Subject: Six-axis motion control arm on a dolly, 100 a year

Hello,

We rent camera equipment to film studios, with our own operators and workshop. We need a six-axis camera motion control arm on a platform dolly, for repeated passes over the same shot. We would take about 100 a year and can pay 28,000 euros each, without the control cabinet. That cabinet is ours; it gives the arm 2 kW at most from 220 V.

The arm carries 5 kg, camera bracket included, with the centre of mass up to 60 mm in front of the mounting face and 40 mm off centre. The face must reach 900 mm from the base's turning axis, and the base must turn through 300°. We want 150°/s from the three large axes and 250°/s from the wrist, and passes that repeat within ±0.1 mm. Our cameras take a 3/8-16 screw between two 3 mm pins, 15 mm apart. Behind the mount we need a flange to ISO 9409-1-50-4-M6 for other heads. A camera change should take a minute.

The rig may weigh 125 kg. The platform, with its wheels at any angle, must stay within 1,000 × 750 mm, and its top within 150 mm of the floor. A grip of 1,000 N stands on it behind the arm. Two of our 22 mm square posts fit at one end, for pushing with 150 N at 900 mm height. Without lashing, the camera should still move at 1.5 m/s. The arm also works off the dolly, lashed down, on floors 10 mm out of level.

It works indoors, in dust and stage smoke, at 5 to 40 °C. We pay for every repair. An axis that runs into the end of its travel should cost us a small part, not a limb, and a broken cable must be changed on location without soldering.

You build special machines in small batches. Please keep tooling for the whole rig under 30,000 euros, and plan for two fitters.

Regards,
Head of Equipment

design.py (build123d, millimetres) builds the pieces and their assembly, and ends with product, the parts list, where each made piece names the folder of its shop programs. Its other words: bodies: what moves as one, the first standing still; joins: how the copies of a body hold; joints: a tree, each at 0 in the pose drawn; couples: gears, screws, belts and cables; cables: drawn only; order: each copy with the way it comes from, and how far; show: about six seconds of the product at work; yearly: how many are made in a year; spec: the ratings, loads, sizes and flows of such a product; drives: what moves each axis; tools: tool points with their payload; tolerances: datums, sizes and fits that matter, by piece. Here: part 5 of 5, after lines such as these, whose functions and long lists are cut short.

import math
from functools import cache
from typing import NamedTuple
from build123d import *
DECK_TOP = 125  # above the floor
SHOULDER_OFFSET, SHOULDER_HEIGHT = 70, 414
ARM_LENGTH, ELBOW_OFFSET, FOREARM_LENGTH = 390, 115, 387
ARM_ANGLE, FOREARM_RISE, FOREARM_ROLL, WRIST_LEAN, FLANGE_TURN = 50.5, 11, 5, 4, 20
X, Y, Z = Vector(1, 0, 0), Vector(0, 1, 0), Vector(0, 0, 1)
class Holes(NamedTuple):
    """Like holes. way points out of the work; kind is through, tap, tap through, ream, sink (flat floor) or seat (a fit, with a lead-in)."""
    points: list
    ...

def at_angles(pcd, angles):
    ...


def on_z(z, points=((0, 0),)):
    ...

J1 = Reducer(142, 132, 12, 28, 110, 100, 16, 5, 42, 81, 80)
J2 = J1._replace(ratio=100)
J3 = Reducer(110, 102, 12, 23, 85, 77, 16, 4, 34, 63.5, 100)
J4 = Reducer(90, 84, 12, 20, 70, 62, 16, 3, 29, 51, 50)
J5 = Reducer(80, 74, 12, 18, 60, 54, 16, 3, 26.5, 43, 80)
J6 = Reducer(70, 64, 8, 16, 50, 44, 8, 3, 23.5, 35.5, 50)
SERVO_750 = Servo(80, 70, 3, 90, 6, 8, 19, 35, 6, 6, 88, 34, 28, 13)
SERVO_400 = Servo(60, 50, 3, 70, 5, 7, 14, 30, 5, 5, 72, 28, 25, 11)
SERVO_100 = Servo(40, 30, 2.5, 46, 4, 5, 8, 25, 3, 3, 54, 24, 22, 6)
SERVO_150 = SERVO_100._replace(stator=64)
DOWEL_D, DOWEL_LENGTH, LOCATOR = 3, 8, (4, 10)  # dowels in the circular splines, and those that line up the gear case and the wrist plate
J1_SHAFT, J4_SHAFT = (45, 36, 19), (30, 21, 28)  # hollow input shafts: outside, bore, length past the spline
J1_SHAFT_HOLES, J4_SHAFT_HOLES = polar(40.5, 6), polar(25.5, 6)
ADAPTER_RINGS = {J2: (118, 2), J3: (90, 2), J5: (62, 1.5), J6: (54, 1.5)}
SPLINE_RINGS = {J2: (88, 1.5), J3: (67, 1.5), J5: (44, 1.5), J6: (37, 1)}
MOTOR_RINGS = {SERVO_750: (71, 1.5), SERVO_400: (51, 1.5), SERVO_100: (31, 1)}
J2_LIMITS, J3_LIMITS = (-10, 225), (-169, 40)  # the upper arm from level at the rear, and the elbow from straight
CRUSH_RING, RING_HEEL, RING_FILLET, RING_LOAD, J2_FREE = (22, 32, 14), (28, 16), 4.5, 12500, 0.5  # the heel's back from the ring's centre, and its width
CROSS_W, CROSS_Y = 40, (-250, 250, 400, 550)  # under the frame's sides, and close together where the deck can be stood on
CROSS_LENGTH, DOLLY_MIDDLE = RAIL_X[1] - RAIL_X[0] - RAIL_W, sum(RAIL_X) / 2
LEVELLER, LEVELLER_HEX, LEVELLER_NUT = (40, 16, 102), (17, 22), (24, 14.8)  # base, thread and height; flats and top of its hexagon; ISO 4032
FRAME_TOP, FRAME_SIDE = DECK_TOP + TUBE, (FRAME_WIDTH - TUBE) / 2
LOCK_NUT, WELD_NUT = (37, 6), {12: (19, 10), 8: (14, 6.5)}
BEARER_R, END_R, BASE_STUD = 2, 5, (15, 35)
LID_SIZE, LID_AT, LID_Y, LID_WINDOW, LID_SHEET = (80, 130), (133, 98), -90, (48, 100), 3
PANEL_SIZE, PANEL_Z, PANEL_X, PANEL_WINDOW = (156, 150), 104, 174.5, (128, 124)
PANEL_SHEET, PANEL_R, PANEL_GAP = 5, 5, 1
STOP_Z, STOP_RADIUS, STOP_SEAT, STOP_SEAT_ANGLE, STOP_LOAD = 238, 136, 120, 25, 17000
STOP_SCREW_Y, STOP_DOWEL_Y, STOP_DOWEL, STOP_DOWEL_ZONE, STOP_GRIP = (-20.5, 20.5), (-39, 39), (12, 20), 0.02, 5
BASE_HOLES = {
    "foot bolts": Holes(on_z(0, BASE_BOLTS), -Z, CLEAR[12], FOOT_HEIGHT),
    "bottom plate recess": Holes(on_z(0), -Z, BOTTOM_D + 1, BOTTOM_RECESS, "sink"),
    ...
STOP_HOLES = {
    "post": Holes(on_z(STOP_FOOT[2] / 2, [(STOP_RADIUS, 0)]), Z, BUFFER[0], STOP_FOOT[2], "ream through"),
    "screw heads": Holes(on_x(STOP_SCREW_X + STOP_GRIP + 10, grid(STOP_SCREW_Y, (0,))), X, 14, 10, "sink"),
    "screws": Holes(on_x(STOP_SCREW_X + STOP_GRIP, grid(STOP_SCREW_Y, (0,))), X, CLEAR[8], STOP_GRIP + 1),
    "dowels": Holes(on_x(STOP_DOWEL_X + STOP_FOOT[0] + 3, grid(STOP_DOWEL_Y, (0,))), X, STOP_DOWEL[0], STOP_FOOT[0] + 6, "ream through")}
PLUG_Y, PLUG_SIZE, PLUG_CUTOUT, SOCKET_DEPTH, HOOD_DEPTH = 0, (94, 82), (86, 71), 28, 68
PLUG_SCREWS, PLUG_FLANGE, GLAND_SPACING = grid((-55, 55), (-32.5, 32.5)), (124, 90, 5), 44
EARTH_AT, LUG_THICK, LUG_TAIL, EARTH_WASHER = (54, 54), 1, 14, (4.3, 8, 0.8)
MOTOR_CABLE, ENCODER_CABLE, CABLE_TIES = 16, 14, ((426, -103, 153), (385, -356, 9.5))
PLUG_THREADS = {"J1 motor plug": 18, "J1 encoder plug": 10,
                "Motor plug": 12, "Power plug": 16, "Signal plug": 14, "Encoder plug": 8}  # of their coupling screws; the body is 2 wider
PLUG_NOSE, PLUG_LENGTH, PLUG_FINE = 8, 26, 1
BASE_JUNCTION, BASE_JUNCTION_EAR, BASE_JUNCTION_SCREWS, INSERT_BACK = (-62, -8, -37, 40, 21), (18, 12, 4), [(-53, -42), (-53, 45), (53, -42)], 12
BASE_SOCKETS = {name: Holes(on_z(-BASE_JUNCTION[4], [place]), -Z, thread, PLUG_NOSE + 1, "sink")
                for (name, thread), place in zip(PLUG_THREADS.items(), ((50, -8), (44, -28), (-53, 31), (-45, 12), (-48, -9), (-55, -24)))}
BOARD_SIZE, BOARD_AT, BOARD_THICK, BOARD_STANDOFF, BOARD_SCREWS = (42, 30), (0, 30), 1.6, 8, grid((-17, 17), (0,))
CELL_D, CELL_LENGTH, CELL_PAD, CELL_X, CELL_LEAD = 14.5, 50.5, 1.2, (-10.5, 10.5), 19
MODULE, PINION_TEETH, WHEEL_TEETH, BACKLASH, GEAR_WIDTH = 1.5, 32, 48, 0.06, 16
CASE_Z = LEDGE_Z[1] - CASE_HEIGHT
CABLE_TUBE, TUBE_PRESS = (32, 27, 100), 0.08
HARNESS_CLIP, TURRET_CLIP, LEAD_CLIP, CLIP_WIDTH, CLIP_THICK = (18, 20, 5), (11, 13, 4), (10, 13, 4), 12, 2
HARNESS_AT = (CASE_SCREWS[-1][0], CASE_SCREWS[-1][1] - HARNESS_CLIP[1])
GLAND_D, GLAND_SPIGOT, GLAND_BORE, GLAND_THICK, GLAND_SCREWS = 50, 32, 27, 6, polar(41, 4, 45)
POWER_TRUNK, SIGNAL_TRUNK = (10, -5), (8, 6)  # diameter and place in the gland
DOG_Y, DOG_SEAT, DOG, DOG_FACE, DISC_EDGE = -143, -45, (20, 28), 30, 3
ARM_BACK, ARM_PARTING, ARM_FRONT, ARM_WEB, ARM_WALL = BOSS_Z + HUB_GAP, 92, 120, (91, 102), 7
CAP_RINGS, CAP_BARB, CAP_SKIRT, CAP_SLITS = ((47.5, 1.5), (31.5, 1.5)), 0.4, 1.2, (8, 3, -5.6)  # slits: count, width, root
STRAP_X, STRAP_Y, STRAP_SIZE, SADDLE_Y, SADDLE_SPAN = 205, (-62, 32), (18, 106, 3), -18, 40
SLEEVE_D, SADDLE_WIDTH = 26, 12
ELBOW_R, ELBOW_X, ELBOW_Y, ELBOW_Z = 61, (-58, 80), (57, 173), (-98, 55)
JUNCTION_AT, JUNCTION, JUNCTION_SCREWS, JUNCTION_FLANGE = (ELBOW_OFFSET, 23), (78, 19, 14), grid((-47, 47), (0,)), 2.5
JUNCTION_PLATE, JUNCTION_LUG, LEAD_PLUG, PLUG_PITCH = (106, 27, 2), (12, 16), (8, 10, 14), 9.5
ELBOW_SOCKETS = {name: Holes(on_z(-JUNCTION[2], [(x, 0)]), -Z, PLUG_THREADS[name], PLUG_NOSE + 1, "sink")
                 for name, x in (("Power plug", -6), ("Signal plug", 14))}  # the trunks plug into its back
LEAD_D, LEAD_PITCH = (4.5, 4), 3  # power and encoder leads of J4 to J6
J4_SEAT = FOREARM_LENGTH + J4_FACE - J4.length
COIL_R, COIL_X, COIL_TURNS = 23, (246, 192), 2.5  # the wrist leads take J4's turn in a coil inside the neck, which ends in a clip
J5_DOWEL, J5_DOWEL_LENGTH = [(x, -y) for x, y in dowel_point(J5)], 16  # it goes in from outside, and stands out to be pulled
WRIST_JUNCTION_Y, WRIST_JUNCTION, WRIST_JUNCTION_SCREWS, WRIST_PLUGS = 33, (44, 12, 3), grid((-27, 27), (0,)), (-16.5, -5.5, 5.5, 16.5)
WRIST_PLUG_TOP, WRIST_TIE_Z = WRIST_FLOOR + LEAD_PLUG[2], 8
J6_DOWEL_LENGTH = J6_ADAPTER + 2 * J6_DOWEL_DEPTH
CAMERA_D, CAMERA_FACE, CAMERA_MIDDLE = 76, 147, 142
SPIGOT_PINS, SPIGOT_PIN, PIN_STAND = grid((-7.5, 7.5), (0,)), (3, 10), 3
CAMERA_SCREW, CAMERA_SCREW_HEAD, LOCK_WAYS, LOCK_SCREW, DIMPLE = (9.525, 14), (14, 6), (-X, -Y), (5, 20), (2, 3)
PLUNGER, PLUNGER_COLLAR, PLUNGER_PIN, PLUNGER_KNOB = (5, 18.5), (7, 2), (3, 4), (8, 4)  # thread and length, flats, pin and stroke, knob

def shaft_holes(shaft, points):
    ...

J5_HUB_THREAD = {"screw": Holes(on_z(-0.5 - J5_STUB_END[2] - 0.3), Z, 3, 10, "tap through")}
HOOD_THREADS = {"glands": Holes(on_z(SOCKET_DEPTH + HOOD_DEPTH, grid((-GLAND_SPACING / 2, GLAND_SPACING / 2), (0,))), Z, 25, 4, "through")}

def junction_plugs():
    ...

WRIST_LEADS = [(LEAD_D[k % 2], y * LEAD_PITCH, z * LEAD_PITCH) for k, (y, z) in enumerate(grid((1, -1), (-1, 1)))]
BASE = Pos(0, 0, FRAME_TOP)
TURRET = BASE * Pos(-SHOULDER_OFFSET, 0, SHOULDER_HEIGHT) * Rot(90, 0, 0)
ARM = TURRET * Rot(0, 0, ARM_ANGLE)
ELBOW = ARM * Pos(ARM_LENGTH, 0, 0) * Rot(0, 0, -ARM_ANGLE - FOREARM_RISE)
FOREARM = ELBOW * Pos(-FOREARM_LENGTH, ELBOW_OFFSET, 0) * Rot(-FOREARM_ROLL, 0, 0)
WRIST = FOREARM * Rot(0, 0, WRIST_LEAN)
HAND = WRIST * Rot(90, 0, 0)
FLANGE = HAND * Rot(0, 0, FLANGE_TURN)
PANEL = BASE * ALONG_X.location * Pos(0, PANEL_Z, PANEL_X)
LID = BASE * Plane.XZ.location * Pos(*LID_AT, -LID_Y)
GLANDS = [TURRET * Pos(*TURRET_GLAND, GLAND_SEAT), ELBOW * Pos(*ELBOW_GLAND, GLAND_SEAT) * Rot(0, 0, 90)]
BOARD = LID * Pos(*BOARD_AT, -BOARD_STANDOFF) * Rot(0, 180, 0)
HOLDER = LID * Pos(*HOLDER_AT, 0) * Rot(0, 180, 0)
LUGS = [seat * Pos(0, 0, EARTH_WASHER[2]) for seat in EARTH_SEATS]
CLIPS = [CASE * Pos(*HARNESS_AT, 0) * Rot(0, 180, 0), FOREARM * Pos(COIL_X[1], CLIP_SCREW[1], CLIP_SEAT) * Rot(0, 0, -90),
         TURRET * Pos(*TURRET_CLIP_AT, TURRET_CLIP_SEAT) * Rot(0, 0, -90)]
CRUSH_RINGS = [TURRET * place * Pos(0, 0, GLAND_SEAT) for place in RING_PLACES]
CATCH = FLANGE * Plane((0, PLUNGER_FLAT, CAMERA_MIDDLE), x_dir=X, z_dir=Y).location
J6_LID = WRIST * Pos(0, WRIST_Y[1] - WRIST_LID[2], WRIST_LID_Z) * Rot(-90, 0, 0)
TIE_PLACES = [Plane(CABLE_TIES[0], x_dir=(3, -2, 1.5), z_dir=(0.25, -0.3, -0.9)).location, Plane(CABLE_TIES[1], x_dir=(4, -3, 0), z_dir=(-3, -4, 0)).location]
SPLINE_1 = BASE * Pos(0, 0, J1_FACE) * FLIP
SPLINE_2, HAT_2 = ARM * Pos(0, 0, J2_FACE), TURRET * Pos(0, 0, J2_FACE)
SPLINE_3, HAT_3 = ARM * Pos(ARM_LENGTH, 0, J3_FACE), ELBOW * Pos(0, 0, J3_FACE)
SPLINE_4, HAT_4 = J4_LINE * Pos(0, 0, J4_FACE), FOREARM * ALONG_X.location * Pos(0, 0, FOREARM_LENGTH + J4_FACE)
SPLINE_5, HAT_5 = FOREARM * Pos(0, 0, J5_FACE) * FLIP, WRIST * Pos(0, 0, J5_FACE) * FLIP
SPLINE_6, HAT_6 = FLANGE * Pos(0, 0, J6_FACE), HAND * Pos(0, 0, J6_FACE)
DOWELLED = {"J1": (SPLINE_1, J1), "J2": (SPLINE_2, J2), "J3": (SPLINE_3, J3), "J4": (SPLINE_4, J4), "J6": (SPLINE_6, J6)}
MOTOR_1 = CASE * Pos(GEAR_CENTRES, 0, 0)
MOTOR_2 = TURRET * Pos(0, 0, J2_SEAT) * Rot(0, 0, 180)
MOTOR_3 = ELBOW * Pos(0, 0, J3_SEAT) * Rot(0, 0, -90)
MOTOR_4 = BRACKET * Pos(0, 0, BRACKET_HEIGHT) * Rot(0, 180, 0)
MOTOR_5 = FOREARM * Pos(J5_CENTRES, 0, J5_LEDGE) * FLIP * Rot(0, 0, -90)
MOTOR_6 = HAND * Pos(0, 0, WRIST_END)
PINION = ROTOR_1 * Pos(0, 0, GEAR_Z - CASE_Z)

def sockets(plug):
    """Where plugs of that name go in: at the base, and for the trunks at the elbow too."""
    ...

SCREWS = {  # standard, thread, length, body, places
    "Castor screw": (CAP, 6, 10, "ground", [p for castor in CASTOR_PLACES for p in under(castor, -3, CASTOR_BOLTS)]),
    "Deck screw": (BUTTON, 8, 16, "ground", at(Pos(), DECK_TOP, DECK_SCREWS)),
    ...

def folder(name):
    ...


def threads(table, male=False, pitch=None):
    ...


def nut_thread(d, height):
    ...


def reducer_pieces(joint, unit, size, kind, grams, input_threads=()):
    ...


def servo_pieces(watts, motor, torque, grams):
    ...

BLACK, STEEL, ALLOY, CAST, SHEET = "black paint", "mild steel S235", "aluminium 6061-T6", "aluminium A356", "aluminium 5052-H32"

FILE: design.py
MADE = {
    **{name: (STEEL, "#2c2e31 paint") for name in ("Frame long tube", "Frame end tube", "Frame bearer", "Tube cap", "Handle")},
    **{name: (STEEL, "#37332f paint") for name in ("Dolly rail", "Dolly cross tube", "Foot block", "Castor pad", "Socket plate", "Stake socket",
                                                        "Socket strip")},
    **{name: (CAST, BLACK) for name in ("Base", "Turret", "Upper arm", "Elbow housing", "Forearm")},
    **{name: ("PA12", BLACK) for name in ("Shoulder cover", "Elbow motor cover", "Rear cover", "Side cover")},
    **{name: ("PA12", "black plastic") for name in ("Sleeve saddle", "Cell holder")},
    **{name: (ALLOY, BLACK) for name in ("Wrist body", "Wrist plate", "J6 adapter", "J6 ring", "Camera adapter")},
    **{name: (ALLOY, "aluminium") for name in ("J1 carrier", "Gear case", "Cable tube", "J2 adapter", "J3 adapter", "J4 bracket", "J4 pulley",
                                               "Motor pulley", "Belt flange", "J5 cartridge")},
    **{name: (STEEL, BLACK) for name in ("Bottom plate", "Connector panel", "Side lid", "Sleeve strap", "Wrist lid")},
    **{name: (STEEL, "zinc steel") for name in ("J4 backing plate", "J5 motor plate", "Junction plate")},
    **{name: ("steel C45", "blackened steel") for name in ("Stop pin", "J5 input shaft", "J5 stub")},
    **{name: (STEEL, "blackened steel") for name in ("Stop post", "Crush ring")},
    **{name: ("alloy steel 42CrMo4", "blackened steel") for name in ("Stop block", "Stop dog")},
    **{name: ("stainless steel 303", "stainless steel") for name in ("Tool flange", "Camera spigot")},
    **{name: ("case-hardening steel 16MnCr5", "steel") for name in ("J1 wheel", "J1 pinion")},
    **{name: ("acetal (POM)", "#d8101c plastic") for name in ("Shoulder cap", "Elbow cap")},
    "Deck": (SHEET, "aluminium"), "Sleeve gland": ("acetal (POM)", "black plastic"), "J4 liner": ("acetal (POM)", "white plastic"),
    "Jack lock nut": ("free-cutting steel 11SMnPb30", "zinc steel"), "Battery board": ("FR4", "green")}
CASTOR, FIXED_CASTOR = "swivel castor 63 with plate, brake and polyurethane tyre, 100 kg", "fixed castor 63 with plate and polyurethane tyre, 100 kg"
CONNECTOR = "heavy-duty connector 32 B, latched, with a 32-pole 500 V 16 A power insert and a 72-pole signal insert"
INDEX_PLUNGER = "miniature index plunger M5 with pull knob, pin 3, stroke 4, 4 to 10 N"
PLUG_KINDS = {"J1 motor plug": "6 ways, 250 V 12 A", "J1 encoder plug": "6 ways, screened", "Motor plug": "6 ways, 250 V 12 A", "Power plug": "22 ways, 250 V 5 A", "Signal plug": "26 ways, screened", "Encoder plug": "6 ways, screened"}
SEALS = {"J2 adapter seal": ADAPTER_RINGS[J2], "J3 adapter seal": ADAPTER_RINGS[J3], "J5 seal": ADAPTER_RINGS[J5], "J6 seal": ADAPTER_RINGS[J6],
         "Shoulder cap seal": CAP_RINGS[0], "Elbow cap seal": CAP_RINGS[1],
         "J2 hub seal": SPLINE_RINGS[J2], "J3 hub seal": SPLINE_RINGS[J3], "J5 hub seal": SPLINE_RINGS[J5], "J6 hub seal": SPLINE_RINGS[J6],
         "Servo 750 seal": MOTOR_RINGS[SERVO_750], "Servo 400 seal": MOTOR_RINGS[SERVO_400], "Servo 100 seal": MOTOR_RINGS[SERVO_100]}
PIECES = {
    **{name: {"folder": folder(name), "material": material, "finish": finish} for name, (material, finish) in MADE.items()},
    **{name: {"bought": f"{standard} M{d}x{length}", "finish": "zinc steel"} for name, (standard, d, length, *_) in SCREWS.items()},
    **{name: {"bought": f"ORING {ring[0]}x{ring[1]}", "material": "rubber NBR"} for name, ring in SEALS.items()},
    **reducer_pieces("J1", J1, 32, "hollow shaft", 4200, threads(shaft_holes(J1_SHAFT, J1_SHAFT_HOLES))),
    **reducer_pieces("J2", J2, 32, "keyed Oldham hub", 2940), **reducer_pieces("J3", J3, 25, "keyed Oldham hub", 1310),
    **reducer_pieces("J4", J4, 20, "hollow shaft", 1200, threads(shaft_holes(J4_SHAFT, J4_SHAFT_HOLES))),
    **reducer_pieces("J5", J5, 17, "flatted hub", 570, threads(J5_HUB_THREAD)), **reducer_pieces("J6", J6, 14, "keyed Oldham hub", 410),
    **servo_pieces(750, SERVO_750, 2.39, 3100), **servo_pieces(400, SERVO_400, 1.27, 1700),
    **servo_pieces(150, SERVO_150, 0.48, 780), **servo_pieces(100, SERVO_100, 0.32, 650),
    "Castor fork": {"bought": CASTOR, "material": STEEL, "finish": "zinc steel", "grams": 260},
    "Castor wheel": {"bought": CASTOR, "material": "PA6", "finish": "black plastic", "grams": 90},
    "Fixed castor fork": {"bought": FIXED_CASTOR, "material": STEEL, "finish": "zinc steel", "grams": 190},
    "Fixed castor wheel": {"bought": FIXED_CASTOR, "material": "PA6", "finish": "black plastic", "grams": 90},
    "Levelling foot": {"bought": "swivel levelling foot 40 with M16 spindle and rubber pad, 5 kN", "material": STEEL, "finish": "blackened steel", "grams": 200,
                       "threads": threads({"": Holes(on_z(LEVELLER[2]), Z, LEVELLER[1], LEVELLER[2] - LEVELLER_HEX[1], "tap")}, True)},
    "Foot lock nut": {"bought": f"ISO4032 M{LEVELLER[1]}", "finish": "blackened steel"},
    "Base bolt": {"bought": f"stud DIN 939 M12 x {BASE_STUD[1]}, 8.8", "material": "bolt steel 23MnB4", "finish": "zinc steel",
                  "threads": threads({"": Holes(on_z(sum(BASE_STUD)), Z, 12, sum(BASE_STUD), "tap")}, True)},
    "Deck nut": {"bought": "ISO4032 M8"}, "Tie nut": {"bought": "ISO4032 M6"}, "Base nut": {"bought": "ISO4032 M12", "finish": "zinc steel"},
    "Jack nut": {"bought": "weld nut DIN 929 M12", "material": STEEL, "finish": BLACK, "threads": nut_thread(12, WELD_NUT[12][1])},
    "Lashing nut": {"bought": "weld nut DIN 929 M8", "material": STEEL, "finish": BLACK, "threads": nut_thread(8, WELD_NUT[8][1])},
    "Base washer": {"bought": "large washer ISO 7093 M12", "material": STEEL, "finish": "zinc steel"},
    "Buffer washer": {"bought": "countersunk end washer 24 x 4 for M6", "material": STEEL, "finish": "zinc steel"},
    "Earth washer": {"bought": "serrated lock washer DIN 6798 A 4.3", "material": "spring steel", "finish": "zinc steel"},
    "Bracket washer": {"bought": "ISO7089 M4"}, "Motor plate washer": {"bought": "ISO7089 M4"},
    "Grease plug washer": {"bought": "NYLON M4", "finish": "black plastic"},
    "Stop buffer": {"bought": "urethane buffer sleeve 26 x 15 x 24, 95 Shore A", "material": "TPU", "finish": "#d2c02a plastic", "grams": 10},
    "Buffer spacer": {"bought": "rubber spacer ring 26 x 15 x 10, 60 Shore A", "material": "rubber NBR", "finish": "black rubber"},
    "Pin buffer": {"bought": "urethane buffer ring 34 x 24 x 10.5, 90 Shore A", "material": "TPU", "finish": "black rubber", "grams": 5},
    "Breather": {"bought": "screw-in breather M10 with membrane", "material": "PA6", "finish": "black plastic", "grams": 5,
                 "threads": threads({"": Holes(on_z(0), Z, 10, PANEL_SHEET, "tap")}, True)},
    "Input seal": {"bought": "rotary shaft seal 12 x 19 x 3", "material": "rubber NBR", "finish": "black rubber"},
    "Input spacer": {"bought": "spacer ring 10 x 13 x 1", "material": "steel C45", "finish": "steel"},
    "Camera screw": {"bought": "camera screw 3/8-16 UNC x 14 with hexagon socket", "material": "stainless steel 304", "finish": "stainless steel",
                     "threads": threads({"": Holes(on_z(CAMERA_SCREW[1]), Z, *CAMERA_SCREW, "tap")}, True)},
    "Camera lock screw": {"bought": "set screw with cone point and nylon patch ISO 4027 M5 x 20", "material": "bolt steel 23MnB4", "finish": "blackened steel",
                          "threads": threads({"": Holes(on_z(0), Z, LOCK_SCREW[0], LOCK_SCREW[1] - 2, "tap")}, True)},
    "Plunger body": {"bought": INDEX_PLUNGER, "material": "stainless steel 303", "finish": "stainless steel",
                     "threads": threads({"": Holes(on_z(0), Z, *PLUNGER, "tap")}, True)},
    "Plunger pin": {"bought": INDEX_PLUNGER, "material": "stainless steel 303", "finish": "stainless steel"},
    "Plug socket": {"bought": CONNECTOR, "material": "aluminium A380", "finish": "#23272e paint", "grams": 420},
    "Plug hood": {"bought": CONNECTOR, "material": "aluminium A380", "finish": "#23272e paint", "grams": 480, "threads": threads(HOOD_THREADS, pitch=1.5)},
    "Cable gland": {"bought": "EMC cable gland M25", "material": "brass C360", "finish": "nickel", "grams": 55,
                    "threads": threads({"": Holes(on_z(0), Z, 25, 7)}, True, 1.5)},
    "Board spacer": {"bought": "hexagon spacer M3 x 8, male and female", "material": "brass C360", "finish": "brass",
                     "threads": [*threads({"": Holes(on_z(0), Z, 3, LID_SHEET, "tap")}, True),
                                 *threads({"": Holes(on_z(BOARD_STANDOFF), Z, 3, BOARD_STANDOFF - 1.5, "tap")})]},
    "Encoder cell": {"bought": "primary cell 3.6 V 2.4 Ah, ER14505, with leads and plug", "material": "stainless steel 304", "finish": "#5b3d8f plastic",
                     "grams": 19},
    "Cell pad": {"bought": "self-adhesive foam strip 10 x 1.8", "material": "foam", "finish": "dark grey rubber"},
    "Gland insert": {"bought": "slit sealing insert for a bore of 29, for cables of 10 and 8", "material": "rubber NBR", "finish": "black rubber"},
    "Saddle insert": {"bought": "slit clamp insert for a bore of 26, for cables of 10 and 8", "material": "rubber NBR", "finish": "black rubber"},
    "Lead grommet": {"bought": "slit strain relief grommet for a hole of 18, for four leads", "material": "rubber NBR", "finish": "black rubber"},
    "Stub bush": {"bought": "snap-in cable bush 19 x 16", "material": "PA6", "finish": "white plastic"},
    "Cable tie": {"bought": "cable tie 4.8", "material": "PA6", "finish": "white plastic"},
    "Wrist tie": {"bought": "cable tie 2.5", "material": "PA6", "finish": "white plastic"},
    **{name: {"bought": f"rubber-lined P-clip DIN 3016, {clip[0]} x {CLIP_WIDTH}", "material": STEEL, "finish": "zinc steel"} for name,
       clip in (("Harness clip", HARNESS_CLIP), ("Turret clip", TURRET_CLIP), ("Lead clip", LEAD_CLIP))},
    "Earth lug": {"bought": "ring terminal M4, 2.5 mm2", "material": "copper", "finish": "tin"},
    "Harness junction": {"bought": "harness junction connector block, 48 ways, 250 V 10 A, keyed plugs", "material": "PBT-GF30 V0", "finish": "white plastic",
                         "grams": 70, "threads": threads(ELBOW_SOCKETS, pitch=PLUG_FINE)},
    "Base junction": {"bought": "harness junction connector block, 72 ways, 250 V 12 A, keyed round sockets", "material": "PBT-GF30 V0",
                      "finish": "white plastic", "grams": 140, "threads": threads(BASE_SOCKETS, pitch=PLUG_FINE)},
    **{name: {"bought": f"keyed round cable plug with coupling screw M{thread} x {PLUG_FINE}, {PLUG_KINDS[name]}", "material": "PBT-GF30 V0",
              "finish": "black plastic", "threads": threads({"": Holes(on_z(0), Z, thread, PLUG_NOSE)}, True, PLUG_FINE)}
       for name, thread in PLUG_THREADS.items()},
    "Wrist junction": {"bought": "harness junction connector block, 12 ways, 250 V 5 A, keyed plugs, with tie post", "material": "PBT-GF30 V0",
                       "finish": "white plastic", "grams": 12},
    "Spline dowel": {"bought": f"ISO2338 {DOWEL_D}x{DOWEL_LENGTH}"}, "Tool dowel": {"bought": "ISO2338 6x14"},
    "Locating dowel": {"bought": f"ISO2338 {LOCATOR[0]}x{LOCATOR[1]}"},
    "Stop dowel": {"bought": f"ISO2338 {STOP_DOWEL[0]}x{STOP_DOWEL[1]}"}, "J5 dowel": {"bought": f"ISO2338 {DOWEL_D}x{J5_DOWEL_LENGTH}"},
    "J6 dowel": {"bought": f"ISO2338 {DOWEL_D}x{J6_DOWEL_LENGTH}"}, "Camera pin": {"bought": f"ISO2338 {SPIGOT_PIN[0]}x{SPIGOT_PIN[1]}"},
    "Pinion set screw": {"bought": "ISO4026 M5x5"}, "Pulley set screw": {"bought": "ISO4026 M4x4"},
    "J4 belt": {"bought": "toothed belt HTD 245-5M-9", "material": "rubber CR", "finish": "black rubber", "grams": 9},
    "J5 belt": {"bought": "toothed belt HTD 400-5M-9", "material": "rubber CR", "finish": "black rubber", "grams": 14},
    **{f"Input bearing {ring} ring": {"bought": "BEARING 6800"} for ring in ("inner", "outer")},
    **{f"Wrist bearing {ring} ring": {"bought": "BEARING 6805"} for ring in ("inner", "outer")}}
PIECES["Grease plug"]["finish"] = "green paint"
PIECES["Jack lock nut"]["threads"] = nut_thread(12, LOCK_NUT[1])


def copies(name, count=None):
    return [f"{name}-{k + 1}" for k in range(count or len(SCREWS[name][4]))]


def one(*names):
    return [name if name[-1].isdigit() and name[-2] == "-" else f"{name}-1" for name in names]


def servo(watts, k, parts=("stator", "brake", "encoder")):
    return [f"Servo {watts} {part}-{k}" for part in parts]


def whole_servo(watts, k):
    return servo(watts, k, ("stator", "brake", "encoder", "rotor"))


def reducer(joint):
    return one(f"{joint} circular spline", f"{joint} flexspline", f"{joint} wave generator")


BODIES = {
    "ground": one("Base", "J1 circular spline") + servo(750, 1),
    "J1 rotor": one("Servo 750 rotor-1", "J1 pinion", "Pinion set screw"),
    "J1 input": one("J1 wave generator", "J1 wheel"),
    "turret": one("Turret", "J1 flexspline", "Stop dog", "J2 adapter", "J2 adapter seal", "Servo 750 seal-2", "J2 flexspline", "Shoulder cover",
                  "Sleeve gland-1", "Gland insert-1", "Turret clip") + copies("Crush ring", 2) + servo(750, 2),
    "J2 rotor": one("Servo 750 rotor-2", "J2 wave generator"),
    "upper arm": one("Upper arm", "J2 circular spline", "J3 circular spline", "J2 hub seal", "J3 hub seal", "Spline dowel-2", "Spline dowel-3", "Shoulder cap",
                     "Elbow cap",
                     "Shoulder cap seal", "Elbow cap seal", "Grease plug washer-1", "Grease plug washer-2", "Earth washer-3", "Earth lug-3", "Sleeve strap",
                     "Sleeve saddle", "Saddle insert") + copies("Stop pin", 2) + copies("Pin buffer", 2),
    "elbow": one("Elbow housing", "J3 adapter", "J3 adapter seal", "Servo 400 seal", "J3 flexspline", "Elbow motor cover", "Sleeve gland-2", "Gland insert-2",
                 "J4 circular spline", "Spline dowel-4", "J4 backing plate", "J4 belt", "J4 bracket",
                 "Bracket washer-1", "Bracket washer-2", "Rear cover", "Junction plate", "Lead grommet", "Harness junction",
                 "Power plug-2", "Signal plug-2") + servo(400, 1) + servo(150, 1),
    "J3 rotor": one("Servo 400 rotor", "J3 wave generator"),
    "J4 rotor": one("Servo 150 rotor-1", "Motor pulley-1", "Pulley set screw-1"),
    "J4 input": one("J4 wave generator", "J4 pulley"),
    "forearm": one("Forearm", "J4 flexspline", "J4 liner", "J5 circular spline", "J5 cartridge", "Input bearing outer ring-1", "Input bearing outer ring-2",
                   "J5 belt", "J5 motor plate", "J5 stub", "Stub bush", "J5 dowel", "Input seal",
                   "Lead clip", "J5 hub seal", "Wrist bearing inner ring", "Side cover-1", "Side cover-2") + copies("Motor plate washer", 4) + servo(100, 1),
    "J5 rotor": one("Servo 100 rotor-1", "Motor pulley-2", "Pulley set screw-2"),
    "J5 input": one("J5 wave generator", "J5 input shaft", "Belt flange", "Input bearing inner ring-1", "Input bearing inner ring-2", "Input spacer"),
    "wrist": one("Wrist body", "J5 flexspline", "J5 seal", "Wrist plate", "Wrist bearing outer ring", "J6 adapter", "J6 seal", "J6 flexspline", "J6 ring",
                 "Servo 100 seal", "J6 dowel", "Locating dowel-3", "Locating dowel-4", "Wrist junction", "Wrist tie", "Wrist lid") + servo(100, 2),
    "J6 rotor": one("Servo 100 rotor-2", "J6 wave generator"),
    "flange": one("Tool flange", "J6 circular spline", "J6 hub seal", "Spline dowel-5", "Tool dowel", "Camera adapter", "Camera spigot", "Camera screw",
                  "Plunger body", "Plunger pin") + copies("Camera pin", 2) + copies("Camera lock screw", 2)}
for screw_name, (*_, screw_body, _) in SCREWS.items():
    BODIES[screw_body] += copies(screw_name)


def point(frame, x=0.0, y=0.0, z=0.0):
    return [round(v, 4) for v in (frame * Pos(x, y, z)).position]


def way(frame, direction=Z):
    return [round(v, 6) for v in (frame * Pos(direction)).position - frame.position]


def hinge(name, on, moves, frame, direction=Z, limits=None):
    return {"name": name, "type": "hinge", "on": on, "moves": moves, "at": point(frame), "axis": way(frame, direction), **({"range": limits} if limits else {})}


# J3: from 169 folded to 40 past straight, where its buffer stops the upper arm short of the sleeve.
# J1 and J2 have buffered stops at both ends. The folded end of J3, and J4 to J6, have the controller's limits only;
# it also keeps the forearm and camera off the turret, the frame and the floor.
ELBOW_BEND, WRIST_BEND = 180 - FOREARM_RISE - ARM_ANGLE, 90 + WRIST_LEAN
JOINTS = [
    hinge("J1", "ground", "turret", SPLINE_1, -Z, [-170, 170]),
    hinge("J2", "turret", "upper arm", SPLINE_2, Z, [limit - ARM_ANGLE for limit in J2_LIMITS]),
    hinge("J3", "upper arm", "elbow", SPLINE_3, Z, [-ELBOW_BEND - limit for limit in J3_LIMITS[::-1]]),
    hinge("J4", "elbow", "forearm", SPLINE_4, -Z, [-190 - FOREARM_ROLL, 190 - FOREARM_ROLL]),
    hinge("J5", "forearm", "wrist", SPLINE_5, -Z, [-120 - WRIST_BEND, 120 - WRIST_BEND]),
    hinge("J6", "wrist", "flange", SPLINE_6, Z, [-360, 360]),
    hinge("J1 input", "ground", "J1 input", SPLINE_1, -Z), hinge("J1 rotor", "ground", "J1 rotor", MOTOR_1),
    hinge("J2 rotor", "turret", "J2 rotor", MOTOR_2), hinge("J3 rotor", "elbow", "J3 rotor", MOTOR_3),
    hinge("J4 input", "elbow", "J4 input", SPLINE_4, -Z), hinge("J4 rotor", "elbow", "J4 rotor", MOTOR_4),
    hinge("J5 input", "forearm", "J5 input", SPLINE_5, -Z), hinge("J5 rotor", "forearm", "J5 rotor", MOTOR_5, -Z),
    hinge("J6 rotor", "wrist", "J6 rotor", MOTOR_6)]


def strain_wave(joint, follows, ratio, output="flexspline"):
    return {"follows": f"{joint} {follows}", "drive": joint, "ratio": ratio, "between": one(f"{joint} wave generator", f"{joint} {output}"), "unit": True}


COUPLES = [
    strain_wave("J1", "input", -J1.ratio), strain_wave("J2", "rotor", J2.ratio + 1, "circular spline"), strain_wave("J3", "rotor", -J3.ratio - 1),
    strain_wave("J4", "input", -J4.ratio), strain_wave("J5", "input", -J5.ratio), strain_wave("J6", "rotor", J6.ratio + 1, "circular spline"),
    {"follows": "J1 rotor", "drive": "J1 input", "ratio": -WHEEL_TEETH / PINION_TEETH, "between": one("J1 pinion", "J1 wheel")},
    {"follows": "J4 rotor", "drive": "J4 input", "between": one("Motor pulley-1", "J4 pulley"), "belt": "J4 belt-1"},
    {"follows": "J5 rotor", "drive": "J5 input", "between": one("Motor pulley-2", "J5 input shaft"), "belt": "J5 belt-1"}]

# Each rating is the lesser of the reducer's and of motor torque x ratio x 0.7 (peak: three times the motor's rating).
# J4's sealed hollow unit drags 0.5 N m at its input, which leaves (0.48 x 2 - 0.5) x 50 x 0.7 = 16 N m.
# Ratios in all: 120, 101, 101, 100, 100 and 51, so the motors reach 3500, 3370, 3370, 5000, 5000 and 4080 rpm.
DRIVES = [{"joint": joint, "by": servo(watts, k, ("stator", "rotor")), "rated": rated, "peak": peak, "speed": speed, "brake": True} for joint, watts, k, rated,
          peak, speed in (
    ("J1", 750, 1, 153, 395, 175), ("J2", 750, 2, 168, 433, 200), ("J3", 400, 1, 87, 204, 200), ("J4", 150, 1, 16, 48, 300), ("J5", 100, 1, 22, 56, 300),
    ("J6", 100, 2, 7, 23, 480))]

# MIG fillet welds; the weld nuts are welded all round by MIG too, since no electrode reaches into the tubes.
WELDS = [
    *([rail, cross] for rail in copies("Dolly rail", 2) for cross in copies("Dolly cross tube", len(CROSS_Y))),
    *([f"{name}-{k + 1}", f"Dolly rail-{k // 2 + 1}"] for name in ("Foot block", "Castor pad") for k in range(4)),
    *([f"Socket plate-{k}", f"{other}-{k}"] for k in (1, 2) for other in ("Dolly rail", "Stake socket")),
    *([f"Socket strip-{k}", f"Stake socket-{k}"] for k in (1, 2)),
    *([long, short] for long in copies("Frame long tube", 2) for short in copies("Frame end tube", 2) + copies("Frame bearer", 2)),
    *([f"{name}-{k + 1}", f"Frame long tube-{k // 2 + 1}"] for name in ("Tube cap", "Lashing nut") for k in range(4)),
    *([f"Lashing nut-{k + 4}", f"Frame end tube-{k}"] for k in (1, 2)),
    *([f"Jack nut-{k + 1}", f"Frame long tube-{k % 2 + 1}"] for k in range(4)),
    *([f"Handle-{k}", f"Frame long tube-{k}"] for k in (1, 2))]
SNAPPED = [one("Shoulder cap", "Upper arm"), one("Elbow cap", "Upper arm"), one("Stub bush", "J5 stub")]
# The dowels are m6 in H7 holes, a drive fit that is drawn at nominal size
PRESSED = [one("Cable tube", "Gear case"), one("Tool dowel", "Tool flange"),
           *(one(f"Locating dowel-{k + 1}", ("Gear case", "Wrist body")[k // 2]) for k in range(4)),
           *(one(f"Gland insert-{k}", f"Sleeve gland-{k}") for k in (1, 2)),
           one("Wrist bearing outer ring", "Wrist plate"), one("J6 dowel", "Wrist body"), one("Stop post", "Stop block"),
           *(one(f"Input bearing inner ring-{k}", "J5 input shaft") for k in (1, 2)), one("Input seal", "J5 cartridge"), one("J5 dowel", "Forearm"),
           one("Saddle insert", "Sleeve saddle"), one("Lead grommet", "Junction plate"),
           *(one(f"{pin}-{k}", seat) for pin, seat in (("Stop dowel", "Stop block"), ("Stop pin", "Upper arm"), ("Camera pin", "Camera spigot"))
             for k in (1, 2)),
           *(one(f"Spline dowel-{k + 1}", f"{joint} circular spline") for k, joint in enumerate(DOWELLED))]


def put(names, frame=Pos(), direction=Z, travel=40):
    return {"put": names if isinstance(names, list) else [names] if names[0] == "@" else one(names), "from": way(frame, direction), "travel": travel}


def bring(name, frame, *moves):
    """Put in by several straight moves (direction, travel), listed from its place outward."""
    return {"put": [name], "path": [[round(v, 4) for v in Vector(way(frame, direction)) * travel] for direction, travel in moves]}


def drive_in(name, chosen=slice(None)):
    *_, length, _, places = SCREWS[name]
    return put(copies(name)[chosen], places[chosen][0], Z, length + 2)


def start(*names):
    return {"put": one(*names)}


def group(name, *steps):
    return {"group": name, "steps": list(steps)}


# Not in the order: the gear case's joint face takes flange sealant, each gear is greased before it is shut,
# and the harness is threaded before the clips, the glands' inserts and the covers go on
# Each trunk is made and tested with both its plugs, and is drawn through J1 and the glands plug first; the inserts are slit and the sleeves laced.
# In service the motors of J2 to J5 and both belts come out from under their covers; no lead is fixed to a cover.
# J6's is unplugged under the wrist lid, and comes out on its own short leads with the tool flange and ring off.
# J1's comes out from below, with the base lifted off its studs and the bottom plate off.
ORDER = [
    *(group(f"foot {k + 1}", start(f"Levelling foot-{k + 1}"), put(f"Foot lock nut-{k + 1}", travel=45)) for k in range(4)),
    group("dolly", start("Dolly rail-1"), put(copies("Dolly cross tube", len(CROSS_Y)), direction=X), put("Dolly rail-2", direction=X),
          put(one("Foot block-1", "Foot block-2"), direction=-X), put(one("Foot block-3", "Foot block-4"), direction=X),
          put(copies("Castor pad", 4), direction=-Z),
          put(copies("Socket plate", 2), direction=-Y), put(copies("Stake socket", 2), direction=-Y), put(copies("Socket strip", 2), direction=-Z),
          *(put(one(f"{kind} fork-{k}", f"{kind} wheel-{k}"), direction=-Z) for kind in ("Castor", "Fixed castor") for k in (1, 2)), drive_in("Castor screw"),
          *(put(f"@foot {k + 1}", direction=-Z) for k in range(4)), put("Deck", travel=60), drive_in("Deck screw"), put(copies("Deck nut", 4), direction=-Z)),
    group("frame", start("Frame long tube-1"), put(copies("Frame end tube", 2) + copies("Frame bearer", 2), direction=Y), put("Frame long tube-2", direction=Y),
          put(one("Tube cap-1", "Tube cap-4"), direction=-X), put(one("Tube cap-2", "Tube cap-3"), direction=X),
          put(copies("Handle", 2) + copies("Jack nut", 4)),
          put(one("Lashing nut-1", "Lashing nut-2"), direction=-Y), put(one("Lashing nut-3", "Lashing nut-4"), direction=Y),
          put(one("Lashing nut-5", "Lashing nut-6"), direction=X), put(copies("Jack lock nut", 4)),
          drive_in("Jack screw"), put(copies("Base bolt", 4), travel=20)),
    group("stop block", start("Stop block"), put("Stop post"), put(copies("Stop dowel", 2), direction=-X, travel=15)),
    group("gear case", start("Gear case"), put("Cable tube", travel=50), put(copies("Locating dowel", 2))),
    group("J1 motor", start(*whole_servo(750, 1)), put("Servo 750 seal-1"), put("J1 pinion"), put("Pinion set screw", PINION, X, 12)),
    # A collet holds each circular spline by its rim while the dowel is pressed in, so that no force passes the rollers.
    *(group(f"{joint} reducer", start(*reducer(joint)), put(f"Spline dowel-{k + 1}", DOWELLED[joint][0])) for k, joint in enumerate(DOWELLED)),

    group("J1 drive", start("Turret"), put("@J1 reducer", direction=-Z), drive_in("J1 ring screw"),
          put("J1 carrier", direction=-Z), drive_in("J1 spline screw"),
          put("J1 wheel", direction=-Z), drive_in("J1 wheel screw"), put("@gear case", direction=-Z, travel=110), drive_in("Gear case screw"),
          put("@J1 motor", direction=-Z, travel=50), drive_in("J1 motor screw"), put("Stop dog", direction=-X, travel=50), drive_in("Dog screw")),
    group("panel", start("Connector panel"), put(one("Plug socket", "Plug hood"), PANEL), drive_in("Plug screw"), put(copies("Cable gland", 2), PANEL),
          put("Base junction", PANEL, -Z), drive_in("Base junction screw"),
          put("Breather", PANEL), put("Earth washer-1", LUGS[0]), put("Earth lug-1", LUGS[0]), drive_in("Earth screw", slice(0, 1))),
    group("lid", start("Side lid"), put(copies("Board spacer", 2), LID, -Z), put("Battery board", LID, -Z), drive_in("Board screw"),
          put(copies("Cell pad", 2), LID, -Z), put(copies("Encoder cell", 2), LID, -Z), put("Cell holder", LID, -Z), drive_in("Holder screw")),
    group("base", start("Base"), put("Earth washer-2", LUGS[1], Z, 200), put("Earth lug-2", LUGS[1], Z, 200), drive_in("Earth screw", slice(1, 2)),
          put("@J1 drive", travel=260), drive_in("Carrier screw"),
          put("@panel", PANEL), drive_in("Panel screw"), *(bring(f"{plug}-1", BASE, (-X, PLUG_NOSE + 1), (-Y, 180)) for plug in PLUG_THREADS),
          put("Harness clip", direction=-Z, travel=170), drive_in("Harness clip screw"), put("@lid", LID), drive_in("Lid screw"),
          put("Bottom plate", direction=-Z), drive_in("Bottom plate screw"), put("@stop block", direction=X), drive_in("Stop block screw"),
          put("Buffer spacer"), put("Stop buffer"), put("Buffer washer"), drive_in("Buffer screw")),
    group("J2 drive", start("J2 adapter"), put("Servo 750 seal-2", TURRET, -Z), put(whole_servo(750, 2), TURRET, -Z), drive_in("J2 motor screw"),
          put("J2 adapter seal", TURRET), put("@J2 reducer", TURRET), drive_in("J2 adapter screw"), drive_in("J2 end screw")),
    group("J3 drive", start("J3 adapter"), put("Servo 400 seal", ELBOW, -Z), put(whole_servo(400, 1), ELBOW, -Z), drive_in("J3 motor screw"),
          put("J3 adapter seal", ELBOW), put("@J3 reducer", ELBOW), drive_in("J3 adapter screw"), drive_in("J3 end screw")),
    group("J6 drive", start("J6 adapter"), put("Servo 100 seal", HAND, -Z), put(whole_servo(100, 2), HAND, -Z), drive_in("J6 motor screw"),
          put("J6 seal", HAND), put("@J6 reducer", HAND), drive_in("J6 end screw")),
    group("tool flange", start("Tool flange"), put("Tool dowel", HAND)),
    group("wrist plate", start("Wrist plate"), put(one("Wrist bearing outer ring", "Wrist bearing inner ring"), WRIST)),
    group("wrist", start("Wrist body"), put("J5 seal", WRIST, -Z), put(reducer("J5"), WRIST, -Z), drive_in("J5 ring screw"), put("J6 dowel", HAND),
          put("@J6 drive", HAND, Z, 110), put("J6 ring", HAND), drive_in("J6 ring screw"),
          put("J6 hub seal", HAND), put("@tool flange", HAND), drive_in("Flange screw"),
          put("Wrist junction", WRIST, Z, 55), drive_in("Wrist junction screw"),
          put(one("Locating dowel-3", "Locating dowel-4"), WRIST), put("@wrist plate", WRIST), drive_in("Wrist plate screw")),
    # Each input bearing is pressed on the shaft by its inner ring; a sleeve backs the outer one through the cartridge.
    group("cartridge", start("J5 cartridge"), put(one("Input bearing outer ring-2", "Input bearing inner ring-2"), FOREARM, -Z), put("Input seal", FOREARM, -Z),
          put("J5 input shaft", FOREARM, -Z), put("Input spacer", FOREARM), put(one("Input bearing outer ring-1", "Input bearing inner ring-1"), FOREARM),
          put("J5 hub seal", FOREARM)),
    group("J5 motor", start("J5 motor plate"), put(whole_servo(100, 1), FOREARM), drive_in("J5 motor screw"), put("Motor pulley-2", MOTOR_5),
          put("Pulley set screw-2", MOTOR_5, X, 10)),
    group("forearm", start("Forearm"), put("Lead clip", FOREARM, Z, 95), drive_in("Lead clip screw"),
          bring("@wrist", FOREARM, (Z, 1.5), (-X, 130)),
          put("@cartridge", FOREARM, -Z), put("J5 dowel", FOREARM, -Z),
          drive_in("J5 spline screw"), put("J5 stub", FOREARM), drive_in("Stub screw"), put("Stub bush", FOREARM),
          put("@J5 motor", FOREARM, -Z, 120), put(copies("Motor plate washer", 4), FOREARM, -Z), drive_in("Motor plate screw"), put("J5 belt", FOREARM, -Z),
          put("Belt flange", FOREARM, -Z), drive_in("J5 shaft screw"),
          put("J4 liner", FOREARM, X), put("@J4 reducer", FOREARM, X, 90), drive_in("J4 ring screw")),
    group("J4 motor", start("J4 bracket"), put(whole_servo(150, 1), ELBOW, X), drive_in("J4 motor screw"), put("Motor pulley-1", MOTOR_4),
          put("Pulley set screw-1", MOTOR_4, X, 6)),
    group("junction plate", start("Junction plate"), put("Lead grommet", ELBOW, X)),
    *(group(f"stop pin {k}", start(f"Stop pin-{k}"), put(f"Pin buffer-{k}", ARM, Z)) for k in (1, 2)),
    group("upper arm", start("Upper arm"), put("@stop pin 1", ARM, -Z), put("@stop pin 2", ARM, -Z), put(one("J2 hub seal", "J3 hub seal"), ARM, -Z)),
    group("camera spigot", start("Camera spigot"), put(copies("Camera pin", 2), HAND), put("Camera screw", HAND, -Z)),
    *(group(f"gland {k + 1}", start(f"Sleeve gland-{k + 1}"), put(f"Gland insert-{k + 1}", gland, -Z)) for k, gland in enumerate(GLANDS)),
    *(group(name.lower(), start(name), put(f"{name} seal", ARM, -Z)) for name in ("Shoulder cap", "Elbow cap")),
    group("elbow", start("Elbow housing"), put("@forearm", ELBOW, -X, 70), put("J4 backing plate", ELBOW, X, 135), drive_in("J4 spline screw"),
          put("J4 pulley", ELBOW, X, 130), drive_in("J4 pulley screw"),
          put("J4 belt", ELBOW, X, 130), put("@J4 motor", ELBOW, X, 130), put(copies("Bracket washer", 2), ELBOW, X, 100), drive_in("Bracket screw"),
          put("@J3 drive", ELBOW, Z, 165), drive_in("J3 ring screw"), put("@gland 2", ELBOW), drive_in("Elbow gland screw"),
          put("@junction plate", ELBOW, X), put("Harness junction", ELBOW, X), drive_in("Junction screw"),
          *(bring(f"{plug}-2", ELBOW, (-X, PLUG_NOSE + 1), (-Z, 26), (side * Y, 22), (X, 70)) for plug, side in zip(ELBOW_SOCKETS, (-1, 1)))),
    # Frame and base are lifted one after the other, at some 30 kg each
    {"put": ["@dolly"]}, put("@frame", travel=70), drive_in("Tie bolt"), put(copies("Tie nut", 4), direction=-Z),
    put("@base", travel=120), put(copies("Base washer", 4), travel=25), put(copies("Base nut", 4), travel=25),
    bring("Turret clip-1", TURRET, (Y, 40), (-Z, 40)), drive_in("Turret clip screw"), put(copies("Crush ring", 2), TURRET), drive_in("Crush ring screw"),
    put("@J2 drive", TURRET, Z, 200), drive_in("J2 ring screw"), put("@gland 1", TURRET), drive_in("Turret gland screw"),
    put("@upper arm", ARM), drive_in("J2 spline screw"), put("@elbow", ARM, -Z), drive_in("J3 spline screw"),
    put(copies("Grease plug washer", 2), ARM), drive_in("Grease plug"), put("@shoulder cap", ARM), put("@elbow cap", ARM),
    put("Earth washer-3", ARM), put("Earth lug-3", ARM), drive_in("Arm earth screw"), put("Sleeve strap", ARM), drive_in("Strap screw"),
    put("Saddle insert", ARM), put("Sleeve saddle", ARM), drive_in("Saddle screw"),
    put("Shoulder cover", TURRET, -Z, 110), drive_in("Shoulder cover screw"), put("Elbow motor cover", ELBOW, -Z, 85), drive_in("Elbow cover screw"),
    put("Rear cover", ELBOW, X), drive_in("Rear cover screw"),
    {"put": one("Wrist tie"), "in_place": "tied"}, put("Wrist lid", J6_LID), drive_in("Wrist lid screw"),
    put("Side cover-1", FOREARM), drive_in("Side cover screw", slice(0, 5)),
    put("Side cover-2", FOREARM, -Z), drive_in("Side cover screw", slice(5, 10)),
    put("Camera adapter", HAND), put(copies("Camera adapter screw"), HAND), put("@camera spigot", HAND), put(one("Plunger body", "Plunger pin"), CATCH),
    *(put(f"Camera lock screw-{k + 1}", FLANGE, out, 30) for k, out in enumerate(LOCK_WAYS)), {"put": copies("Cable tie", 2), "in_place": "tied"}]

# Supply, all from the control cabinet (left out) through the plug on the base:
#   200 V motor phases from six servo drivers, each behind its own breaker:
#     J1 and J2 4.5 A (13.5 peak) and J3 2.8 A (8.4) on 0.75 mm2, J4 1.6 A (4.8) and J5 and J6 1.1 A (3.3) on 0.34 mm2.
#   24 V 2.5 A for the six brakes (0.4 A at most each), one relay output of its driver to each, on a pair in the motor's power lead.
#   5 V 0.15 A and a serial pair from each driver to its absolute encoder, on the encoder lead.
#   3.6 V 0.25 mA from the two cells, each through its own fuse and diode on the battery board, to the encoder leads at the socket.
#   Protective earth from the socket to the earth screws of the panel and the base, and in the power trunk to that of the upper arm.
#     The arm's wire leaves the trunk in a moulded break-out at the saddle, where the trunk is clamped. Each lug lies on a serrated washer on bare metal.
#     Each motor is earthed in its power lead, and earths its link through bare machined faces.
#     The seats of foot, frame and deck are masked from paint, so their bolts earth the frame and the dolly.
# The stop button on the cabinet's pendant is a category 1 stop: the drivers ramp down, and after 0.5 s a safety relay opens their
# safe-torque-off inputs and the 24 V rail, so all brakes close.
# J1 and J2 have their own leads from the base's junction. J3 to J6 share a power and a signal trunk from there to the elbow's.
# Trunks and leads are torsion-rated (360 degrees a metre), clamped on both sides of each joint, and untwisted at its zero:
# J1's 170 degrees go into 490 mm between the base's clip and the turret's clip or gland;
# J4's 190 degrees go into 550 mm between the grommet and the forearm's clip, and open or close the coil by half a turn;
# J5's 120 go into 360 mm between that clip and the wrist's tie.
def run(body, frame, *points):
    """Way points (x, y, z) or (x, y, z, direction) of a cable on one body."""
    return [(body, Vector(point(frame, *p[:3])), Vector(way(frame, Vector(p[3]))) if len(p) > 3 else None) for p in points]


def cable(d, finish, *runs):
    """Where no direction is given, the cable takes that of the arc through its neighbours."""
    stops, through = [stop for part in runs for stop in part], []
    for k, (body, place, direction) in enumerate(stops):
        if direction is None:
            before, after = place - stops[k - 1][1], stops[k + 1][1] - place
            direction = before.normalized() * after.length + after.normalized() * before.length
        through.append([body, [round(v, 2) for v in place], [round(v, 4) for v in direction.normalized()]])
    return {"d": d, "finish": finish, "through": through}


def from_socket(y, z, *points):
    return run("ground", BASE, (SOCKET_BACK, y, z, -X), *points)


def from_plug(plug, to):
    """In two even bends from its plug in the base to a point that it passes toward -X."""
    leave = (BASE.inverse() * sockets(plug)[0] * Pos(0, 0, PLUG_LENGTH)).position
    chord = (to - leave).normalized()
    return run("ground", BASE, (*leave, -X), (*(leave + to) / 2, X - chord * 2 * chord.X))


def through_j1(plug):
    """From its plug through the clip, down in a loop that takes up the twist, and up the cable tube, where the bundle lies open."""
    level, up, fall = CASE_Z - CLIP_THICK - HARNESS_CLIP[0] / 2, Vector(BUNDLE[plug]) * BUNDLE_SPREAD, Vector(LOOP_X, HARNESS_AT[1])
    across = -fall.normalized()
    off = up - across * 2 * up.dot(across)
    down, packed, bent = fall + off, off / BUNDLE_SPREAD, level - LOOP_SAG - LOOP_BEND
    low, clip = bent - LOOP_DROP, [(HARNESS_AT[0] + end * CLIP_WIDTH / 2, fall.Y + packed.Y, level - packed.X, -X) for end in (1, -1)]
    bottom = (down + up) / 2 + Z * (low - (up - down).length / 2)
    return (from_plug(plug, Vector(clip[0][:3]))
            + run("ground", BASE, *clip, (LOOP_X + LOOP_BEND, down.Y, level - off.X - LOOP_SAG, -X), (down.X, down.Y, bent, -Z),
                  (down.X, down.Y, low, -Z), (*bottom, across), (up.X, up.Y, low, Z), (up.X, up.Y, CASE_Z - 8, Z))
            + run("turret", TURRET, (SHOULDER_OFFSET + up.X, CASE_Z + CABLE_TUBE[2] + 6 - SHOULDER_HEIGHT, -up.Y, Y)))


def through_turret_clip(side):
    return run("turret", CLIPS[2], *((end * CLIP_WIDTH / 2, side, CLIP_THICK + TURRET_CLIP[0] / 2, -X) for end in (1, -1)))


def shoulder_loop(side=0.0):
    """From the turret's gland, straight out past the arm and over the J1 stop, to the saddle; side sets a trunk off the sleeve's middle."""
    return (run("turret", GLANDS[0], (side, 0, 0 if side else GLAND_THICK + 4, Z), (side, 0, 54, Z))
            + run("turret", TURRET, (53 + side * 0.75, -104, 157 + side * 0.6), (18 + side / 3, -78, 184 + side * 0.9))
            + run("upper arm", ARM, (-2, -29, 182 + side), (68, -1, 161 + side), (142, -3, SLEEVE_LIFT + 5 + side),
                  (STRAP_X - SADDLE_WIDTH / 2, SADDLE_Y, SLEEVE_LIFT + side, X)))


def elbow_loop(side=0.0):
    """From the saddle round the elbow to its gland."""
    return (run("upper arm", ARM, (STRAP_X + SADDLE_WIDTH / 2, SADDLE_Y, SLEEVE_LIFT + side, X), (267, -28, SLEEVE_LIFT + 1 + side),
                (333, -57, SLEEVE_LIFT + 2 + side))
            + run("elbow", ELBOW, (72, -52, SLEEVE_LIFT + 1 + side), (93, 8, SLEEVE_LIFT - 1 + side), (71 + side / 3, 74 + side / 2, 127 + side),
                  (29 + side / 2, 110 + side * 0.8, 108 + side / 3))
            + run("elbow", GLANDS[1], (side, 0, 0 if side else GLAND_THICK + 4, -Z)))


def trunk(plug, d, side):
    """From the base's junction to the elbow's."""
    return cable(d, POWER if plug == "Power plug" else SIGNAL, through_j1(plug), run("turret", GLANDS[0], (side, 0, -15, Z)), shoulder_loop(side),
                 elbow_loop(side), run("elbow", sockets(plug)[1], (0, 0, PLUG_LENGTH + 3, -Z), (0, 0, PLUG_LENGTH, -Z)))


def from_junction(plug, *points, out=-Z):
    return run("elbow", ELBOW, (PLUG_EXIT[0], ELBOW_OFFSET + junction_plugs()[plug], PLUG_EXIT[1], out), *points)


def through_j4(lead):
    """From its plug through the grommet and the liner, round the coil, and through the clip at the coil's foot."""
    _, y, z = WRIST_LEADS[lead]
    plug, quarters, bend = (5, 4, 2, 3)[lead], round(4 * COIL_TURNS), PLUG_EXIT[0] - ELBOW_X[1] - 1
    fan = Vector(0, y - junction_plugs()[plug], z - PLUG_EXIT[1]).normalized()
    way_in = from_junction(plug, (PLUG_EXIT[0], ELBOW_OFFSET + y - bend * fan.Y, z - bend * fan.Z, fan), (ELBOW_X[1] + 1, ELBOW_OFFSET + y, z, -X), out=fan)
    r, along = COIL_R + 0.85 * z, -0.85 * y
    coil = [(COIL_X[0] + (COIL_X[1] - COIL_X[0]) * k / quarters + along, *at_angles(2 * r, [90 * (k - quarters - 1)])[0]) for k in range(quarters)]
    return way_in + run("forearm", FOREARM, (J4_SEAT + 4, y, z, -X), (272, y + 12, z + 1), (257, y + 15, z + 14), *coil,
                        *((COIL_X[1] - LEAD_PACK * y, across, -COIL_R - LEAD_PACK * z, Y) for across in (0, CLIP_WIDTH)))


def down_the_post(plug):
    """Through the wrist's tie to a plug of its junction."""
    return run("wrist", WRIST, *((WRIST_PLUGS[plug], WRIST_JUNCTION_Y, z, -Z) for z in (WRIST_TIE_Z + 4, WRIST_PLUG_TOP)))


SOCKET_BACK = PANEL_X + PANEL_SHEET - INSERT_BACK
PLUG_EXIT, SLEEVE_LIFT = (ELBOW_X[1] + 15, JUNCTION_AT[1] - LEAD_PLUG[1] / 2), ARM_FRONT + STRAP_SIZE[2] + SLEEVE_D / 2
GLAND_MOUTH = PANEL_X + PANEL_SHEET + SOCKET_DEPTH + HOOD_DEPTH + 10
LOOP_X, LOOP_BEND, LOOP_SAG, LOOP_DROP = -35, 40, 5, 20
# The four cables through J1 as the clip packs them; in the cable tube they lie further apart. The forearm's clip draws its leads together.
BUNDLE = {"Power plug": (-3.7, -1.6), "Signal plug": (4.6, -2), "Encoder plug": (5.1, 4), "Motor plug": (-0.3, 5.5)}
BUNDLE_SPREAD, LEAD_PACK = 1.3, 0.65
POWER, SIGNAL, BATTERY, EARTH = "#d9731a rubber", "#2f8f4a rubber", "#b3261e rubber", "#9ab52a rubber"
CABLES = [
    # Motor and encoder cables from the cabinet
    cable(MOTOR_CABLE, "black rubber", run("ground", Pos(), (GLAND_MOUTH, -GLAND_SPACING / 2, FRAME_TOP + PANEL_Z, X), (358, -46, 261), (408, -86, 213)),
          run("ground", TIE_PLACES[0], (MOTOR_CABLE / 2, 0, 0, Z)), run("ground", Pos(), (452, -165, 64), (428, -278, 14)),
          run("ground", TIE_PLACES[1], (MOTOR_CABLE / 2, 0, 0, Z)),
          run("ground", Pos(), (285, -470, 8), (165, -475, 8), (100, -385, 8), (170, -298, 8), (250, -350, 8), (235, -420, 8, (-0.7, -0.7, 0)))),
    cable(ENCODER_CABLE, "black rubber", run("ground", Pos(), (GLAND_MOUTH, GLAND_SPACING / 2, FRAME_TOP + PANEL_Z, X), (358, -4, 255), (400, -62, 204)),
          run("ground", TIE_PLACES[0], (-ENCODER_CABLE / 2, 0, 0, Z)), run("ground", Pos(), (432, -165, 64), (408, -276, 13)),
          run("ground", TIE_PLACES[1], (-ENCODER_CABLE / 2, 0, 0, Z)),
          run("ground", Pos(), (277, -455, 7), (172, -459, 7), (118, -385, 7), (172, -316, 7), (232, -352, 7), (221, -408, 7, (-0.7, -0.7, 0)))),
    # The sleeves are limp. At J2's rear limit the shoulder loop bends on 56, which is five diameters of the power trunk inside it.
    cable(SLEEVE_D, "#141414 fabric", shoulder_loop()), cable(SLEEVE_D, "#141414 fabric", elbow_loop()),
    # J1 and J2: power with brake, and encoder
    cable(7, POWER, from_plug("J1 motor plug", Vector(70, 47, 87)), run("ground", BASE, (70, 47, 87, -X))),
    cable(5, SIGNAL, from_plug("J1 encoder plug", Vector(70, 47, 25)), run("ground", BASE, (70, 47, 25, -X))),
    cable(7, POWER, through_j1("Motor plug"), through_turret_clip(-2), run("turret", TURRET, (53, -72, 2), (24, -55, -4), (0, -47, -35, -Z))),
    cable(5, SIGNAL, through_j1("Encoder plug"), through_turret_clip(3),
          run("turret", TURRET, (62, -79, -5), (44, -64, -14), (24, -53, -38), (17, -48, -68), (3, -47, -97, -Z))),
    # Trunks
    trunk("Power plug", *POWER_TRUNK), trunk("Signal plug", *SIGNAL_TRUNK),
    # J3 to J6: power with brake, and encoder
    cable(6, POWER, from_junction(0, (76, 81, -1, -X), (47, 56, 6), (38, 26, 12), (36, 0, -13, -Z))),
    cable(5, SIGNAL, from_junction(1, (74, 90, -7, -X), (44, 56, -4), (34.5, 23, -11), (34.5, 14, -36), (35.5, 3, -64.5, -Z))),
    cable(LEAD_D[0], POWER, from_junction(7, (88, 147, -16), (66, 132, -34), (50, 118, -39, (-4, -3, 0)))),
    cable(LEAD_D[1], SIGNAL, from_junction(6, (91, 138, -23), (87, 121, -39, -Y))),
    cable(LEAD_D[0], POWER, through_j4(0), run("forearm", FOREARM, (189, 27.5, -2.5, Z), (183, 13, 16.5, (-2, -5, 0)), (178, 0, 3, -Z))),
    cable(LEAD_D[1], SIGNAL, through_j4(1), run("forearm", FOREARM, (189, 32, -5, Z), (184, 27, 24), (178, 6, 40, -Y))),
    cable(LEAD_D[0], POWER, through_j4(2),
          run("forearm", FOREARM, (195, 27, -5, Z), (192, 16, 42), (166, 6, 65), (90, -2, 67), (16, -2.6, 72.5, -X), (0, -2.6, 57, -Z)),
          run("wrist", WRIST, (0.5, -2.6, 47), (4, 17, 28, Y)), down_the_post(2)),
    cable(LEAD_D[1], SIGNAL, through_j4(3),
          run("forearm", FOREARM, (195, 32, -5, Z), (193, 21, 44), (166, 12, 66), (90, 4, 67), (16, 2.6, 72.5, -X), (0, 2.6, 57, -Z)),
          run("wrist", WRIST, (-0.5, 2.6, 46), (-4, 17, 31, Y)), down_the_post(1)),
    # The J6 motor's own leads, to their plugs under the wrist lid
    cable(LEAD_D[0], POWER, run("wrist", WRIST, (0, -34, 23.5, Y), (12, -6, 24), (16, 17, 22, Y), (WRIST_PLUGS[3], WRIST_JUNCTION_Y, WRIST_PLUG_TOP, -Z))),
    cable(LEAD_D[1], SIGNAL, run("wrist", WRIST, (-5, 9, 23, (-1, 1, 0)), (-14, 24, 20), (WRIST_PLUGS[0], WRIST_JUNCTION_Y, WRIST_PLUG_TOP, -Z))),
    # Twin leads of the cells, and that of the board with a loop that lets the lid come out
    *(cable(2.4, BATTERY, run("ground", HOLDER, (x, CELL_LEAD, CELL_PAD + CELL_D, Z), (x, CELL_LEAD + 10, 27, Y)),
            run("ground", BOARD, (0.9 * x, -10, BOARD_THICK, -Z))) for x in CELL_X),
    cable(2.4, BATTERY, run("ground", BOARD, (1, 11, BOARD_THICK, Z)), run("ground", BASE, (130, -52, 160), (126, -8, 178), (130, 28, 162), (146, 18, 136),
            (SOCKET_BACK, 6, 128, X))),
    # Earth wires of the panel, the base and the upper arm
    cable(3.5, EARTH, run("ground", LUGS[0], (0, -LUG_TAIL, 2, (0, -0.4, 1))), run("ground", BASE, (151, 45, 131), (SOCKET_BACK, 30, 120, X))),
    cable(3.5, EARTH, from_socket(38, 112, (130, 56, 124), (78, 70, 160)), run("ground", LUGS[1], (0, -LUG_TAIL, 2.5, Y))),
    cable(2.5, "black rubber", run("upper arm", ARM, (STRAP_X + SADDLE_WIDTH / 2 + 1, SADDLE_Y - 3, SLEEVE_LIFT - 10, (1, -0.4, -0.3)), (227, -32, 114)),
          run("upper arm", LUGS[2], (0, -LUG_TAIL, 2, Y)))]

# The J1 stop's two dowels share its load, so both stand in round holes. These are reamed in one jig or set-up, to a close position.
TOLERANCES = {name: {"features": [{"at": tuple(p - holes.way * holes.depth / 2), "size": "H7", "position": STOP_DOWEL_ZONE} for p in holes.points]}
              for name, holes in (("Base", BASE_HOLES["stop dowels"]), ("Stop block", STOP_HOLES["dowels"]))}

product = {
    "name": "Six-axis cinema camera motion control arm on a platform dolly",
    "yearly": 100,
    "pieces": PIECES,
    "bodies": BODIES,
    "joins": [*([*pair, "weld"] for pair in WELDS), *([*pair, "press"] for pair in PRESSED), *([*pair, "snap"] for pair in SNAPPED),
              *([pad, "Side lid-1", "glue"] for pad in copies("Cell pad", 2))],
    "joints": JOINTS,
    "couples": COUPLES,
    "drives": DRIVES,
    "tools": [{"on": "Camera adapter-1", "at": point(HAND, z=CAMERA_FACE), "payload_kg": 5}],
    "cables": CABLES,
    "order": ORDER,
    "tolerances": TOLERANCES,
    "show": [{"move": {"J2": 45, "J3": -15, "J5": -110}, "seconds": 1.2},
             {"move": {"J1": 55, "J2": 80, "J3": -40, "J4": 50, "J5": -125, "J6": 90}, "seconds": 1.4},
             {"move": {"J1": -45, "J2": 35, "J3": -65, "J4": -60, "J5": -40, "J6": -180}, "seconds": 2},
             {"move": {"J1": 0, "J2": 0, "J3": 0, "J4": 0, "J5": 0, "J6": 0}, "seconds": 1.4}],
    # For the drives' full ratings, and for work off the dolly, the frame is lashed down by its six nuts.
    # Loads: an overrun into the J1 stop, one into J2's crush ring, and a grip who stands on the deck.
    "spec": {"grams": 98000, "volts": 220, "watts": 2000, "mates": [["Tool flange-1", "PCD 50"], ["Camera screw-1", "3/8-16"]],
             "loads": [{"on": "Stop block-1", "newtons": STOP_LOAD, "way": [0, 1, 0], "at": point(BASE, STOP_RADIUS, 0, SHOULDER_HEIGHT + DOG_Y)},
                       {"on": "Turret-1", "newtons": RING_LOAD, "way": way(CRUSH_RINGS[0], X), "at": point(CRUSH_RINGS[0], RING_HEEL[0], 0, CRUSH_RING[2] / 2)},
                       {"on": "Deck-1", "newtons": 1000, "way": [0, 0, -1], "at": [DOLLY_MIDDLE, sum(CROSS_Y[1:3]) / 2, DECK_TOP]}]}}
